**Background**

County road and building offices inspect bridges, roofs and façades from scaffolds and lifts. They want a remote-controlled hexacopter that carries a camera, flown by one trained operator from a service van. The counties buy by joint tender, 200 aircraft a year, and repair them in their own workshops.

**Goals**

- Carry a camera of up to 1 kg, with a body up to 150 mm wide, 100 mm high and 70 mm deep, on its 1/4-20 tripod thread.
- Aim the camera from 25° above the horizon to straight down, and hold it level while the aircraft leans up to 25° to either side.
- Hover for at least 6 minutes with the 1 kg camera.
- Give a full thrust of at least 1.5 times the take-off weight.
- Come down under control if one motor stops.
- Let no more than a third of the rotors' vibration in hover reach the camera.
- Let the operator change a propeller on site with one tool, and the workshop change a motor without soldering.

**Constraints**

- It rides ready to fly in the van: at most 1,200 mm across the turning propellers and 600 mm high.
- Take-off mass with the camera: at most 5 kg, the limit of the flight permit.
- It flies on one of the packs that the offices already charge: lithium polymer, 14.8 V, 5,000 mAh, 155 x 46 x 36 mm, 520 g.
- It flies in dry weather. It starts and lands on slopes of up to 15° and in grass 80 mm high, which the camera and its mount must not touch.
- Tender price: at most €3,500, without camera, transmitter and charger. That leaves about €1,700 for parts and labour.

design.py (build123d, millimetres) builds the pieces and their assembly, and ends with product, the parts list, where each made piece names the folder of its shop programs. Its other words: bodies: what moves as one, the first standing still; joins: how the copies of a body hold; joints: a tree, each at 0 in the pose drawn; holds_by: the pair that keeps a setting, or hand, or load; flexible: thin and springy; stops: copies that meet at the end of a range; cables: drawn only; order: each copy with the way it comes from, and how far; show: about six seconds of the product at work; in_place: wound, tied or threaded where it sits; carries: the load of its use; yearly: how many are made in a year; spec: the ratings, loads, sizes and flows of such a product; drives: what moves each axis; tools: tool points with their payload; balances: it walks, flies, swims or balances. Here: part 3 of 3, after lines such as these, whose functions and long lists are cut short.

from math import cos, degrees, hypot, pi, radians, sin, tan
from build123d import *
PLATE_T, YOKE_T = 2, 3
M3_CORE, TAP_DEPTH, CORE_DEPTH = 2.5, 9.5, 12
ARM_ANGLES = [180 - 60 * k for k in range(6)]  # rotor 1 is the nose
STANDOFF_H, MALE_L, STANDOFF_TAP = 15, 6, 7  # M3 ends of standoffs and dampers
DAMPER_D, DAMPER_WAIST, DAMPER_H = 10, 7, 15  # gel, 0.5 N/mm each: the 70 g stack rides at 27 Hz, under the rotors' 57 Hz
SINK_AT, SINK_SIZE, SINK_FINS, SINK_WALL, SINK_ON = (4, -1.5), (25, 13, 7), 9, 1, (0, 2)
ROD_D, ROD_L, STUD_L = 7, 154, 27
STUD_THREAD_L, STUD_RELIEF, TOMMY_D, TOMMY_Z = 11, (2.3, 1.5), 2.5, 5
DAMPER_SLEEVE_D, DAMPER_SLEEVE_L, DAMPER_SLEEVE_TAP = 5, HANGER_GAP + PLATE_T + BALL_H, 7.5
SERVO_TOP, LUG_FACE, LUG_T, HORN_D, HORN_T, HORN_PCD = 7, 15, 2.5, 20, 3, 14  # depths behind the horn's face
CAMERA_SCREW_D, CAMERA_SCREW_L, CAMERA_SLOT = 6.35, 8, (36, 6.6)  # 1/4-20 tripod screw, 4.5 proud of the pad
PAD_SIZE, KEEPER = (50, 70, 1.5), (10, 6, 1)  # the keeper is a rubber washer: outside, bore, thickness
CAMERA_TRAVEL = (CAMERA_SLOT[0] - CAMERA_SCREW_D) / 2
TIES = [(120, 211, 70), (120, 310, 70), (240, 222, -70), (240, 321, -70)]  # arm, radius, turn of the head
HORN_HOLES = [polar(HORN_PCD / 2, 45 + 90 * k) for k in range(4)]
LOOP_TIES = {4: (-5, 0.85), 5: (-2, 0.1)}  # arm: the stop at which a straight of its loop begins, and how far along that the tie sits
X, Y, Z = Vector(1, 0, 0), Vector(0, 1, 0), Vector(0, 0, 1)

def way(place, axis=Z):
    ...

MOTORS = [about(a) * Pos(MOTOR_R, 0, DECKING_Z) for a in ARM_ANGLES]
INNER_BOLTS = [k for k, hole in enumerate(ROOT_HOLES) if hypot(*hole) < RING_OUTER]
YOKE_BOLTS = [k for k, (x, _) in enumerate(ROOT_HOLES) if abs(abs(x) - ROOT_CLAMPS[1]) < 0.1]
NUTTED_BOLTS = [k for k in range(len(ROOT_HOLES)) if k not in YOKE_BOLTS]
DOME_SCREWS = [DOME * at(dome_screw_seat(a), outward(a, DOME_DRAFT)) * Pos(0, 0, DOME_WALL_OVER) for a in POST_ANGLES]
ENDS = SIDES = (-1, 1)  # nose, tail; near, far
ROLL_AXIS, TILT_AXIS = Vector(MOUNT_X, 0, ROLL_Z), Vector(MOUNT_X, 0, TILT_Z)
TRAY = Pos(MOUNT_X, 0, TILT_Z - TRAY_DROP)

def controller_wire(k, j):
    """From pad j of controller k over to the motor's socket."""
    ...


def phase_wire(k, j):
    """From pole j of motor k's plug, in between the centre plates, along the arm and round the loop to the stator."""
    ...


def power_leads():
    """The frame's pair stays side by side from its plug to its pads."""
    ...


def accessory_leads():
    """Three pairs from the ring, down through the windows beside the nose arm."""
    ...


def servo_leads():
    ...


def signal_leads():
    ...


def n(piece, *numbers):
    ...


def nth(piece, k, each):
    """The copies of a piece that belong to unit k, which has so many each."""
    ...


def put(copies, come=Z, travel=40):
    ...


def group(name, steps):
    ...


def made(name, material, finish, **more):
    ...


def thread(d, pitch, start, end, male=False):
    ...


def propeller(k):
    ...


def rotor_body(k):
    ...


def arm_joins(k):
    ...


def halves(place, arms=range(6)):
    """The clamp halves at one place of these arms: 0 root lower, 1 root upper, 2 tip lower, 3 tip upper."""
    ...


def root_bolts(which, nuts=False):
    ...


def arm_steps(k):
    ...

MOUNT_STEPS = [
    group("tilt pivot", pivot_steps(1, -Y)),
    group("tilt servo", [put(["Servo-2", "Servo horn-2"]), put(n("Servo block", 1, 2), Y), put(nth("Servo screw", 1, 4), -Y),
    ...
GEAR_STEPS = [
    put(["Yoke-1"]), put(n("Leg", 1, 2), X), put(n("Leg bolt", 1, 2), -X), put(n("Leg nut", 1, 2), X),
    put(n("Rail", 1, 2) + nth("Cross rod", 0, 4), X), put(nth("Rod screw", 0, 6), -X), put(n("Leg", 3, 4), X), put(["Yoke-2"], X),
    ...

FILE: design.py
OUTER_BOLTS = [k for k in NUTTED_BOLTS if k not in INNER_BOLTS]
FLIGHT_PLUG_NAMES = nth("Servo plug", 0, 5) + ["Regulator plug-1", "Bus plug-1", "Ribbon plug-1"]

ELECTRONICS_STEPS = [
    group("power ring", [put(["Power ring-1"]), put(nth("Power pins", 0, 6) + nth("Bus pins", 0, 6)), put(nth("Motor controller", 0, 6)),
                         put(n("Capacitor", 1, 2, 3)), put(n("Heat sink", 1, 2))]),
    group("flight board", [put(["Flight board-1"]), put(FLIGHT_PLUG_NAMES)]),
    group("navigation board", [put(["Navigation board-1"]), put(["Satellite plug-1", "Ribbon plug-2"])]),
    group("satellite board", [put(["Satellite board-1"]), put(["Satellite plug-2"], -Z), put(["Patch antenna-1"]), put(["Antenna cap-1"])]),
    put(["@power ring"]), put(n("Ring screw", 1, 2, 3)), put(nth("Motor plug", 0, 6)), put(nth("Motor socket", 0, 6)), put(["@flight board"]),
    *[step for k, board in enumerate(("navigation", "satellite"), 1) for step in (put(nth("Stack standoff", k, 4)), put([f"@{board} board"]))],
    put(nth("Stack nut", 0, 4)), put(["Receiver-1", "Buzzer-1"])]

LEAD_PLUG_NAMES = ["Balance plug-1", "Light plug-1", "Video plug-1", "Shutter plug-1"]
SLEEVE_NAMES = nth("Folded sleeve", 0, 4) + ["Long sleeve-1", "Wide sleeve-1"]
LAMINATE, ALUMINIUM, HARD_ALUMINIUM, NYLON = "phenolic laminate", "aluminium 6061-T6", "aluminium 7075-T6", "PA6-GF30"
WEAVE, CARBON, ANODISED, BLACK = "#cfd1d2 plastic", "#1d1d1f plastic", "black anodised", "black plastic"
STATOR = "wound stator 28 x 14, 12 slots, 770 rpm/V, 20 A brushless motor"
SERVO = "digital servo 40 x 20, 6 V, 2.4 N m, metal gears, with 25T disc horn"
MOTOR_PLUG = {"bought": "keyed motor connector pair 3-pole 30 A", "finish": "yellow plastic", "grams": 1.1}
POWER_CONNECTOR = "high-current connector pair 2-pole 150 A, flanged"
STANDOFF = {"bought": "nylon standoff M3 x 15 male-female", "material": "PA6", "finish": BLACK, "grams": 0.5,
            "threads": [thread(3, 0.5, (0, 0, 0), (0, 0, -MALE_L), True), thread(3, 0.5, (0, 0, STANDOFF_H), (0, 0, STANDOFF_H - STANDOFF_TAP))]}
ROD_THREADS = [thread(3, 0.5, (0, 0, e * ROD_L / 2), (0, 0, e * (ROD_L / 2 - TAP_DEPTH))) for e in ENDS]
DAMPER_THREADS = [thread(3, 0.5, (0, 0, z), (0, 0, z + inward * DAMPER_SLEEVE_TAP)) for z, inward in ((0, 1), (DAMPER_SLEEVE_L, -1))]
SLEEVE = {"bought": "spiral cable wrap 7 mm", "material": "HDPE", "finish": "#d8d8dc plastic", "grams": 1, "flexible": True}
TIE = {"bought": "cable tie 2.5 x 100", "material": "PA6", "grams": 0.3, "flexible": True}
SPIN = [1, -1] * 3
SPOOL = lambda turns: {f"rotor {k + 1}": 360 * turns * SPIN[k] for k in range(6)}

product = {
    "name": "Hexacopter camera carrier",
    "yearly": 200,
    "pieces": {
        **made("Lower plate", LAMINATE, WEAVE), **made("Upper plate", LAMINATE, WEAVE), **made("Motor plate", LAMINATE, WEAVE),
        **made("Arm", ALUMINIUM, "aluminium"), **made("Clamp", NYLON, BLACK), **made("End clamp", NYLON, BLACK),
        **made("Motor base", HARD_ALUMINIUM, ANODISED), **made("Bell", HARD_ALUMINIUM, ANODISED),
        **made("Flux ring", "free-cutting steel 11SMnPb30", "blackened steel"), **made("Shaft", "stainless steel 420", "stainless steel"),
        **made("Prop adapter", HARD_ALUMINIUM, ANODISED), **made("Prop washer", ALUMINIUM, ANODISED),
        **made("Propeller CCW", NYLON, "#c3c8c8 plastic"), **made("Propeller CW", NYLON, "#c3c8c8 plastic"),
        **made("Dome", "ABS", "#1b1918 plastic"), **made("Dome post", "PA6", BLACK), **made("Antenna cap", "PA12", BLACK),
        **made("Power ring", "FR4", BLACK), **made("Motor controller", "FR4", BLACK), **made("Flight board", "FR4", BLACK),
        **made("Navigation board", "FR4", "red plastic"), **made("Satellite board", "FR4", BLACK),
        **made("Heat sink", "aluminium 6063-T6", ANODISED), **made("Corner block", ALUMINIUM, ANODISED),
        **made("Yoke", HARD_ALUMINIUM, ANODISED), **made("Leg", HARD_ALUMINIUM, "dark grey anodised"), **made("Skid tube", LAMINATE, CARBON),
        **made("Cross rod", ALUMINIUM, "aluminium", threads=ROD_THREADS), **made("Rail", ALUMINIUM, "aluminium", threads=ROD_THREADS),
        **made("Accessory stud", "stainless steel 303", "stainless steel", threads=[thread(3, 0.5, (0, 0, -STUD_RELIEF[1]), (0, 0, -STUD_THREAD_L), True)]),
        **made("Middle foam", "foam", "#8f8d8d foam"), **made("End foam", "foam", "#8f8d8d foam"),
        **made("Battery deck", LAMINATE, CARBON), **made("Hanger plate", LAMINATE, CARBON), **made("Servo cheek", LAMINATE, CARBON),
        **made("Roll plate", LAMINATE, CARBON), **made("Tray floor", LAMINATE, CARBON), **made("Tray cheek", LAMINATE, CARBON),
        **made("Beam spacer", ALUMINIUM, ANODISED), **made("Pivot spacer", ALUMINIUM, "aluminium"), **made("Servo block", ALUMINIUM, ANODISED),
        **made("Pivot block", ALUMINIUM, ANODISED), **made("Pivot post", ALUMINIUM, ANODISED), **made("Camera pad", "rubber", "black rubber"),
        **made("Damper sleeve", ALUMINIUM, "aluminium", threads=DAMPER_THREADS), **made("Damper bridge", HARD_ALUMINIUM, ANODISED),
        # Every screw that goes into tapped metal is set with medium thread locker; steel nuts have a nylon insert, and nylon studs take nylon nuts.
        **{name: {"bought": f"ISO7380 M3x{length}", "finish": "stainless steel"} for name, length in {
            "Root bolt": 30, "Tip bolt": 30, "Motor screw": 8, "Post screw": 8, "Ring screw": 8, "Deck screw": 8, "Block screw": 8, "Leg bolt": 10,
            "Rod screw": 10, "Damper screw": 8, "Pivot post screw": 8, "Servo screw": 10, "Roll bolt": 30, "Pivot screw": 20}.items()},
        **{f"{name} nut": {"bought": "ISO10511 M3"} for name in ("Root", "Tip", "Leg", "Servo", "Roll", "Pivot")},
        **{f"{name} nut": {"bought": "nylon nut M3", "material": "PA6", "finish": BLACK, "grams": 0.05, "threads": [thread(3, 0.5, (0, 0, 0), (0, 0, 2.4))]}
           for name in ("Ring", "Stack", "Damper")},
        "Dome screw": {"bought": "ISO7380 M3x8", "finish": "blackened steel"},
        "Adapter screw": {"bought": "ISO4762 M2x5"}, "Horn screw": {"bought": "ISO4762 M2x5"}, "Set screw": {"bought": "ISO4026 M3x6"},
        "Prop nut": {"bought": "ISO7040 M5"}, "E-clip": {"bought": "DIN6799 3.2"},
        "Shim": {"bought": "shim washer 4 x 5.6 x 0.3", "material": "brass", "finish": "brass", "grams": 0.03},
        "Motor bearing outer": {"bought": "BEARING 684"}, "Motor bearing inner": {"bought": "BEARING 684"},
        "Pivot bearing outer": {"bought": "BEARING 623"}, "Pivot bearing inner": {"bought": "BEARING 623"},
        "Stator": {"bought": STATOR, "material": "steel", "finish": "steel", "grams": 24},
        "Winding": {"bought": STATOR, "material": "copper", "finish": "copper", "grams": 20},
        "Magnets": {"bought": "set of 14 neodymium arc magnets on a comb", "material": "steel", "finish": "nickel", "grams": 16},
        "Grommet": {"bought": "cable grommet for a 14.5 mm hole, 7 mm bore", "material": "rubber", "finish": "black rubber", "grams": 0.8},
        "Edge grommet": {"bought": "open cable grommet for a 36 mm hole", "material": "rubber", "finish": "black rubber", "grams": 2},
        "Folded sleeve": SLEEVE, "Long sleeve": SLEEVE, "Wide sleeve": SLEEVE,
        "Light sleeve": {**SLEEVE, "bought": "cable sleeve 7 mm", "finish": BLACK, "grams": 0.5},
        "Splice cover": {**SLEEVE, "bought": "heat-shrink sleeve with glue lining", "finish": "#d8e8a0 plastic", "grams": 0.5},
        "Motor plug": MOTOR_PLUG, "Motor socket": MOTOR_PLUG,
        "Green tie": {**TIE, "finish": "#35c070 plastic"}, **{f"{name} tie": {**TIE, "finish": BLACK} for name in ("Black", "Relief", "Sleeve")},
        "Ring standoff": STANDOFF, "Stack standoff": STANDOFF,
        "Stack damper": {"bought": "silicone gel damper 10 x 15, 0.5 N/mm, M3 x 6 studs both ends", "material": "silicone", "finish": "#9fc4e0 rubber", "grams": 1.8,
                         "threads": [thread(3, 0.5, (0, 0, z), (0, 0, z + out * MALE_L), True) for z, out in ((0, -1), (DAMPER_H, 1))]},
        "Mount damper": {"bought": "hollow silicone gimbal damper ball 17 x 18 for 10 mm holes, 35 Shore A, 3 N/mm", "material": "silicone",
                         "finish": "black rubber", "grams": 1.5},
        "Capacitor": {"bought": "electrolytic capacitor 1000 uF 25 V low ESR", "material": "aluminium", "finish": "dark grey plastic", "grams": 2.5},
        "Power pins": {"bought": "power pin strip 2-way 25 A", "material": "brass", "finish": "brass", "grams": 0.5},
        "Bus pins": {"bought": "pin strip 3-way 2.54 mm", "material": "brass", "finish": "brass", "grams": 0.1},
        "Servo plug": {"bought": "header with keyed plug 3-way 2.54 mm", "finish": BLACK, "grams": 0.5},
        "Bus plug": {"bought": "header with keyed plug 4-way 2.54 mm", "finish": "white plastic", "grams": 0.6},
        "Satellite plug": {"bought": "header with keyed plug 6-way 2.54 mm", "finish": BLACK, "grams": 0.8},
        "Regulator plug": {"bought": "header with keyed plug 2 x 2-way 2.54 mm, 3 A a pin", "finish": "red plastic", "grams": 0.7},
        "Ribbon plug": {"bought": "box header with ribbon plug 10-way", "finish": "grey plastic", "grams": 1.5},
        "Patch antenna": {"bought": "ceramic patch antenna 25 x 25 x 4", "finish": "#e6c3a5 plastic", "grams": 9},
        "Receiver": {"bought": "radio receiver 2.4 GHz 5 V, sum signal", "finish": "dark grey plastic", "grams": 7},
        "Buzzer": {"bought": "buzzer 12 mm 5 V 30 mA with leads", "finish": BLACK, "grams": 2},
        "Servo regulator": {"bought": "switching regulator module 6 V 8 A", "finish": "dark grey plastic", "grams": 14},
        "Battery": {"bought": "lithium polymer battery pack 4S 14.8 V 5000 mAh 30C", "finish": "#2a6fd6 plastic", "grams": 520},
        "Strap": {"bought": "hook-and-loop battery strap 20 mm", "material": "fabric", "finish": "black fabric", "grams": 4, "flexible": True},
        "Battery plug": {"bought": POWER_CONNECTOR, "finish": BLACK, "grams": 6},
        "Frame plug": {"bought": POWER_CONNECTOR, "finish": "red plastic", "grams": 4},
        "Main fuse": {"bought": "bolted strip fuse 150 A 32 V in an insulated in-line holder", "finish": BLACK, "grams": 30},
        "Balance plug": {"bought": "balance plug 5-way", "finish": "white plastic", "grams": 0.5},
        "Light plug": {"bought": "polarised T plug 2-pole", "finish": "red plastic", "grams": 2},
        "Video plug": {"bought": "JST RCY plug 2-pole", "finish": "red plastic", "grams": 0.4},
        "Shutter plug": {"bought": "signal plug 3-way", "finish": "white plastic", "grams": 0.4},
        "Servo": {"bought": SERVO, "finish": "#2f6f9f plastic", "grams": 56},
        "Servo horn": {"bought": SERVO, "material": "aluminium", "finish": "aluminium", "grams": 4,
                       "threads": [thread(2, 0.4, (x, y, 0), (x, y, -HORN_T)) for x, y in HORN_HOLES]},
        "Camera screw": {"bought": "camera thumb screw 1/4-20", "finish": "steel", "grams": 6,
                         "threads": [thread(CAMERA_SCREW_D, 1.27, (0, 0, PLATE_T + PAD_SIZE[2]), (0, 0, CAMERA_SCREW_L), True)]},
        "Keeper": {"bought": "rubber washer 6 x 10 x 1", "material": "rubber", "finish": "black rubber", "grams": 0.1},
    },
    "bodies": {
        "frame": ["Lower plate-1"],
        **{f"rotor {k + 1}": rotor_body(k) for k in range(6)},
        "roll frame": ["Servo horn-1", "Servo-2", "Pivot block-1", "Pivot bearing inner-1", "Pivot bearing outer-2", "Pivot spacer-1", "Pivot screw-1",
                       "Pivot nut-1", *n("Roll plate", 1, 2), *n("Servo block", 1, 2), *nth("Beam spacer", 0, 4), *nth("Roll bolt", 0, 8),
                       *nth("Roll nut", 0, 8), *nth("Horn screw", 0, 4), *nth("Servo screw", 1, 4)],
        "tray": ["Tray floor-1", "Servo horn-2", "Camera pad-1", "Pivot bearing inner-2", "Pivot spacer-2", "Pivot screw-2", "Pivot nut-2",
                 *n("Tray cheek", 1, 2), *n("Corner block", 4, 5), *nth("Block screw", 2, 4), *nth("Block screw", 3, 4), *nth("Horn screw", 1, 4)],
        "camera screw": ["Camera screw-1", "Keeper-1"],
    },
    "joins": [
        *[join for k in range(6) for join in arm_joins(k)],
        *[[f"Capacitor-{k}", "Power ring-1", "solder"] for k in (1, 2, 3)],
        *[[f"Heat sink-{k + 1}", f"Motor controller-{on + 1}", "glue"] for k, on in enumerate(SINK_ON)],
        *[[plug, "Flight board-1", "solder"] for plug in FLIGHT_PLUG_NAMES],
        *[[plug, "Navigation board-1", "solder"] for plug in ("Satellite plug-1", "Ribbon plug-2")],
        *[[part, "Satellite board-1", "solder"] for part in ("Satellite plug-2", "Patch antenna-1")], ["Antenna cap-1", "Satellite board-1", "glue"],
        ["Receiver-1", "Upper plate-1", "glue"], ["Buzzer-1", "Upper plate-1", "glue"], ["Servo regulator-1", "Leg-1", "glue"],
        ["Main fuse-1", "Leg-1", "glue"],
        *[[f"Leg-{k + 1}", f"Skid tube-{k % 2 + 1}", "glue"] for k in range(4)],
        *[[f"End foam-{k + 1}", f"Skid tube-{k % 2 + 1}", "press"] for k in range(4)],
        *[[f"Middle foam-{k}", f"Skid tube-{k}", "press"] for k in (1, 2)],
        *[[f"Strap-{k}", held, "tie"] for k in (1, 2) for held in ("Battery-1", "Battery deck-1")],  # closed by hook and loop
        *[[f"Green tie-{k + 1}", f"Arm-{ARM_ANGLES.index((a + 179) % 360 - 179) + 1}", "tie"] for k, (a, _, _) in enumerate(TIES)],
        ["Black tie-1", "Arm-4", "tie"], ["Relief tie-1", "Lower plate-1", "tie"],
        *[[f"Sleeve tie-{number}", SLEEVE_NAMES[k], "tie"] for number, k in enumerate(LOOP_TIES, 1)],
        ["Pivot bearing outer-1", "Pivot post-1", "press"], ["Pivot bearing outer-2", "Pivot block-1", "press"],
        ["Camera pad-1", "Tray floor-1", "glue"], ["Camera screw-1", "Keeper-1", "press"],
    ],
    "joints": [
        *[{"name": f"rotor {k + 1}", "type": "hinge", "on": "frame", "moves": f"rotor {k + 1}", "at": list(m.position), "axis": [0, 0, 1]} for k, m in enumerate(MOTORS)],
        {"name": "roll", "type": "hinge", "on": "frame", "moves": "roll frame", "at": list(ROLL_AXIS), "axis": [1, 0, 0], "range": [-30, 30]},
        {"name": "tilt", "type": "hinge", "on": "roll frame", "moves": "tray", "at": list(TILT_AXIS), "axis": [0, -1, 0], "range": [-30, 90]},
        # Balances the camera about the tilt axis. Tightened, the screw clamps the camera on the pad; with no camera, the keeper's drag holds it.
        {"name": "balance", "type": "slide", "on": "tray", "moves": "camera screw", "at": list(TRAY.position), "axis": [1, 0, 0],
         "range": [-CAMERA_TRAVEL, CAMERA_TRAVEL], "holds_by": ["Keeper-1", "Tray floor-1"]},
    ],
    "stops": [{"joint": "balance", "at": e * CAMERA_TRAVEL, "between": ["Camera screw-1", "Tray floor-1"]} for e in ENDS],
    # 770 rpm/V is 0.0124 N m/A: 0.18 N m at 14.5 A and 0.25 N m at the controller's limit of 20 A. The speed is the controller's limit, 7000 rpm;
    # in still air the propeller takes 20 A at about 5750 rpm and lifts 12 N, so that six lift twice the weight with a 0.5 kg camera.
    # With 1 kg, 86 below the roll axis, the roll servo holds 0.6 N m at 30 degrees, and gives 1.6 N m there at full thrust and full speed.
    "drives": [
        *[{"joint": f"rotor {k}", "by": [f"Stator-{k}", f"Magnets-{k}"], "rated": 0.18, "peak": 0.25, "speed": 42000, "brake": False} for k in range(1, 7)],
        *[{"joint": joint, "by": [f"Servo-{k}", f"Servo horn-{k}"], "rated": 1.2, "peak": 2.4, "speed": 350, "brake": False} for k, joint in ((1, "roll"), (2, "tilt"))],
    ],
    # The tray takes a camera up to 150 wide whose body stays within 65 of the tilt axis: an SLR 100 high, with its lens's axis near the tilt axis.
    "tools": [{"on": "Tray floor-1", "at": list(TILT_AXIS), "payload_kg": 1}],
    "balances": True,
    # Rail 14.8 V, 128 A briefly: battery, its plug (the only isolator), 8.4 mm2 silicone leads with a 150 A fuse in the plus, power ring. Every branch has its fuse on the ring.
    #   Ring to each controller by its power pins, 20 A, fused 30 A; controller through a keyed plug to its stator by three 1 mm2 phase wires,
    #   which also sense the rotor's position. A resistor on the ring tells each controller its slot, and a dead one drops off the bus.
    #   Ring to the flight board by the 4-way bus lead (supply, ground, I2C clock and data at 5 V), fused 2 A; to the regulator 5 A, video 2 A and light 5 A.
    # Rail 5 V, 0.5 A, from the flight board: its gyros, accelerometer and pressure sensor (3.3 V), receiver, buzzer,
    #   navigation board (ribbon), satellite board with the compass (6-way lead).
    # Rail 6 V, 5.4 A with both servos stalled, from the servo regulator by 0.5 mm2 leads and two pins a pole: through the flight board's plugs to
    #   the roll and tilt servos and the shutter lead.
    # The battery has no cut-off, which would drop the aircraft: the flight board measures its voltage, sounds the buzzer, then lands. It is charged outside.
    # There are no brakes and no stop button: a stick command stops the motors.
    "cables": [*[wire(k, j) for k in range(6) for j in range(3) for wire in (controller_wire, phase_wire)],
               *power_leads(), *accessory_leads(), *servo_leads(), *signal_leads()],
    "order": [
        *[step for k in range(6) for step in arm_steps(k)],
        group("upper plate", [put(["Upper plate-1"]), put(n("Dome post", 1, 2, 3)), put(n("Post screw", 1, 2, 3), -Z),
                              put(n("Ring standoff", 1, 2, 3) + nth("Stack standoff", 0, 4)), put(n("Ring nut", 1, 2, 3) + nth("Damper nut", 0, 4), -Z),
                              put(nth("Stack damper", 0, 4))]),
        *MOUNT_STEPS, group("landing gear", GEAR_STEPS),
        put(["Lower plate-1"]), put(["Edge grommet-1"]), put(halves(0)), *[put([f"@arm {k + 1}"]) for k in range(6)], put(halves(1)), put(["@upper plate"]),
        put(root_bolts(INNER_BOLTS), -Z, 60), put(root_bolts(INNER_BOLTS, True)), put(root_bolts(OUTER_BOLTS), Z, 60), put(root_bolts(OUTER_BOLTS, True), -Z),
        put(["@landing gear"], -Z, 60), put(root_bolts(YOKE_BOLTS), Z, 60),
        *ELECTRONICS_STEPS, put(["Servo regulator-1"], -X), put(["Main fuse-1"], X), {"put": SLEEVE_NAMES, "in_place": "wound"},
        {"put": ["Light sleeve-1", "Splice cover-1"], "in_place": "threaded"},
        put(["Battery-1"], -Y, 200), {"put": n("Strap", 1, 2) + nth("Green tie", 0, 4) + n("Sleeve tie", 1, 2) + ["Black tie-1", "Relief tie-1"], "in_place": "tied"},
        put(LEAD_PLUG_NAMES, -X), put(["Battery plug-1", "Frame plug-1"], -Y),
        put(["Dome-1"], Z, 120), *[put([f"Dome screw-{k + 1}"], way(place), 20) for k, place in enumerate(DOME_SCREWS)],
        put([propeller(k) for k in range(6)]), put(nth("Prop washer", 0, 6)), put(nth("Prop nut", 0, 6)),
    ],
    "show": [
        {"move": SPOOL(1), "seconds": 1},
        {"move": {**SPOOL(4), "tilt": 90}, "seconds": 1.5, "steady": True},
        {"move": {**SPOOL(6), "tilt": 35, "roll": 25}, "seconds": 1, "steady": True},
        {"move": {**SPOOL(9), "tilt": -30, "roll": -25}, "seconds": 1.5, "steady": True},
        {"move": {**SPOOL(11), "tilt": 0, "roll": 0}, "seconds": 1, "steady": True},
    ],
    "carries": [{"on": ["Tray floor-1"], "newtons": 10}],
    "spec": {"grams": 2650, "volts": 14.8, "mates": [["Camera screw-1", "1/4-20"]]},
}
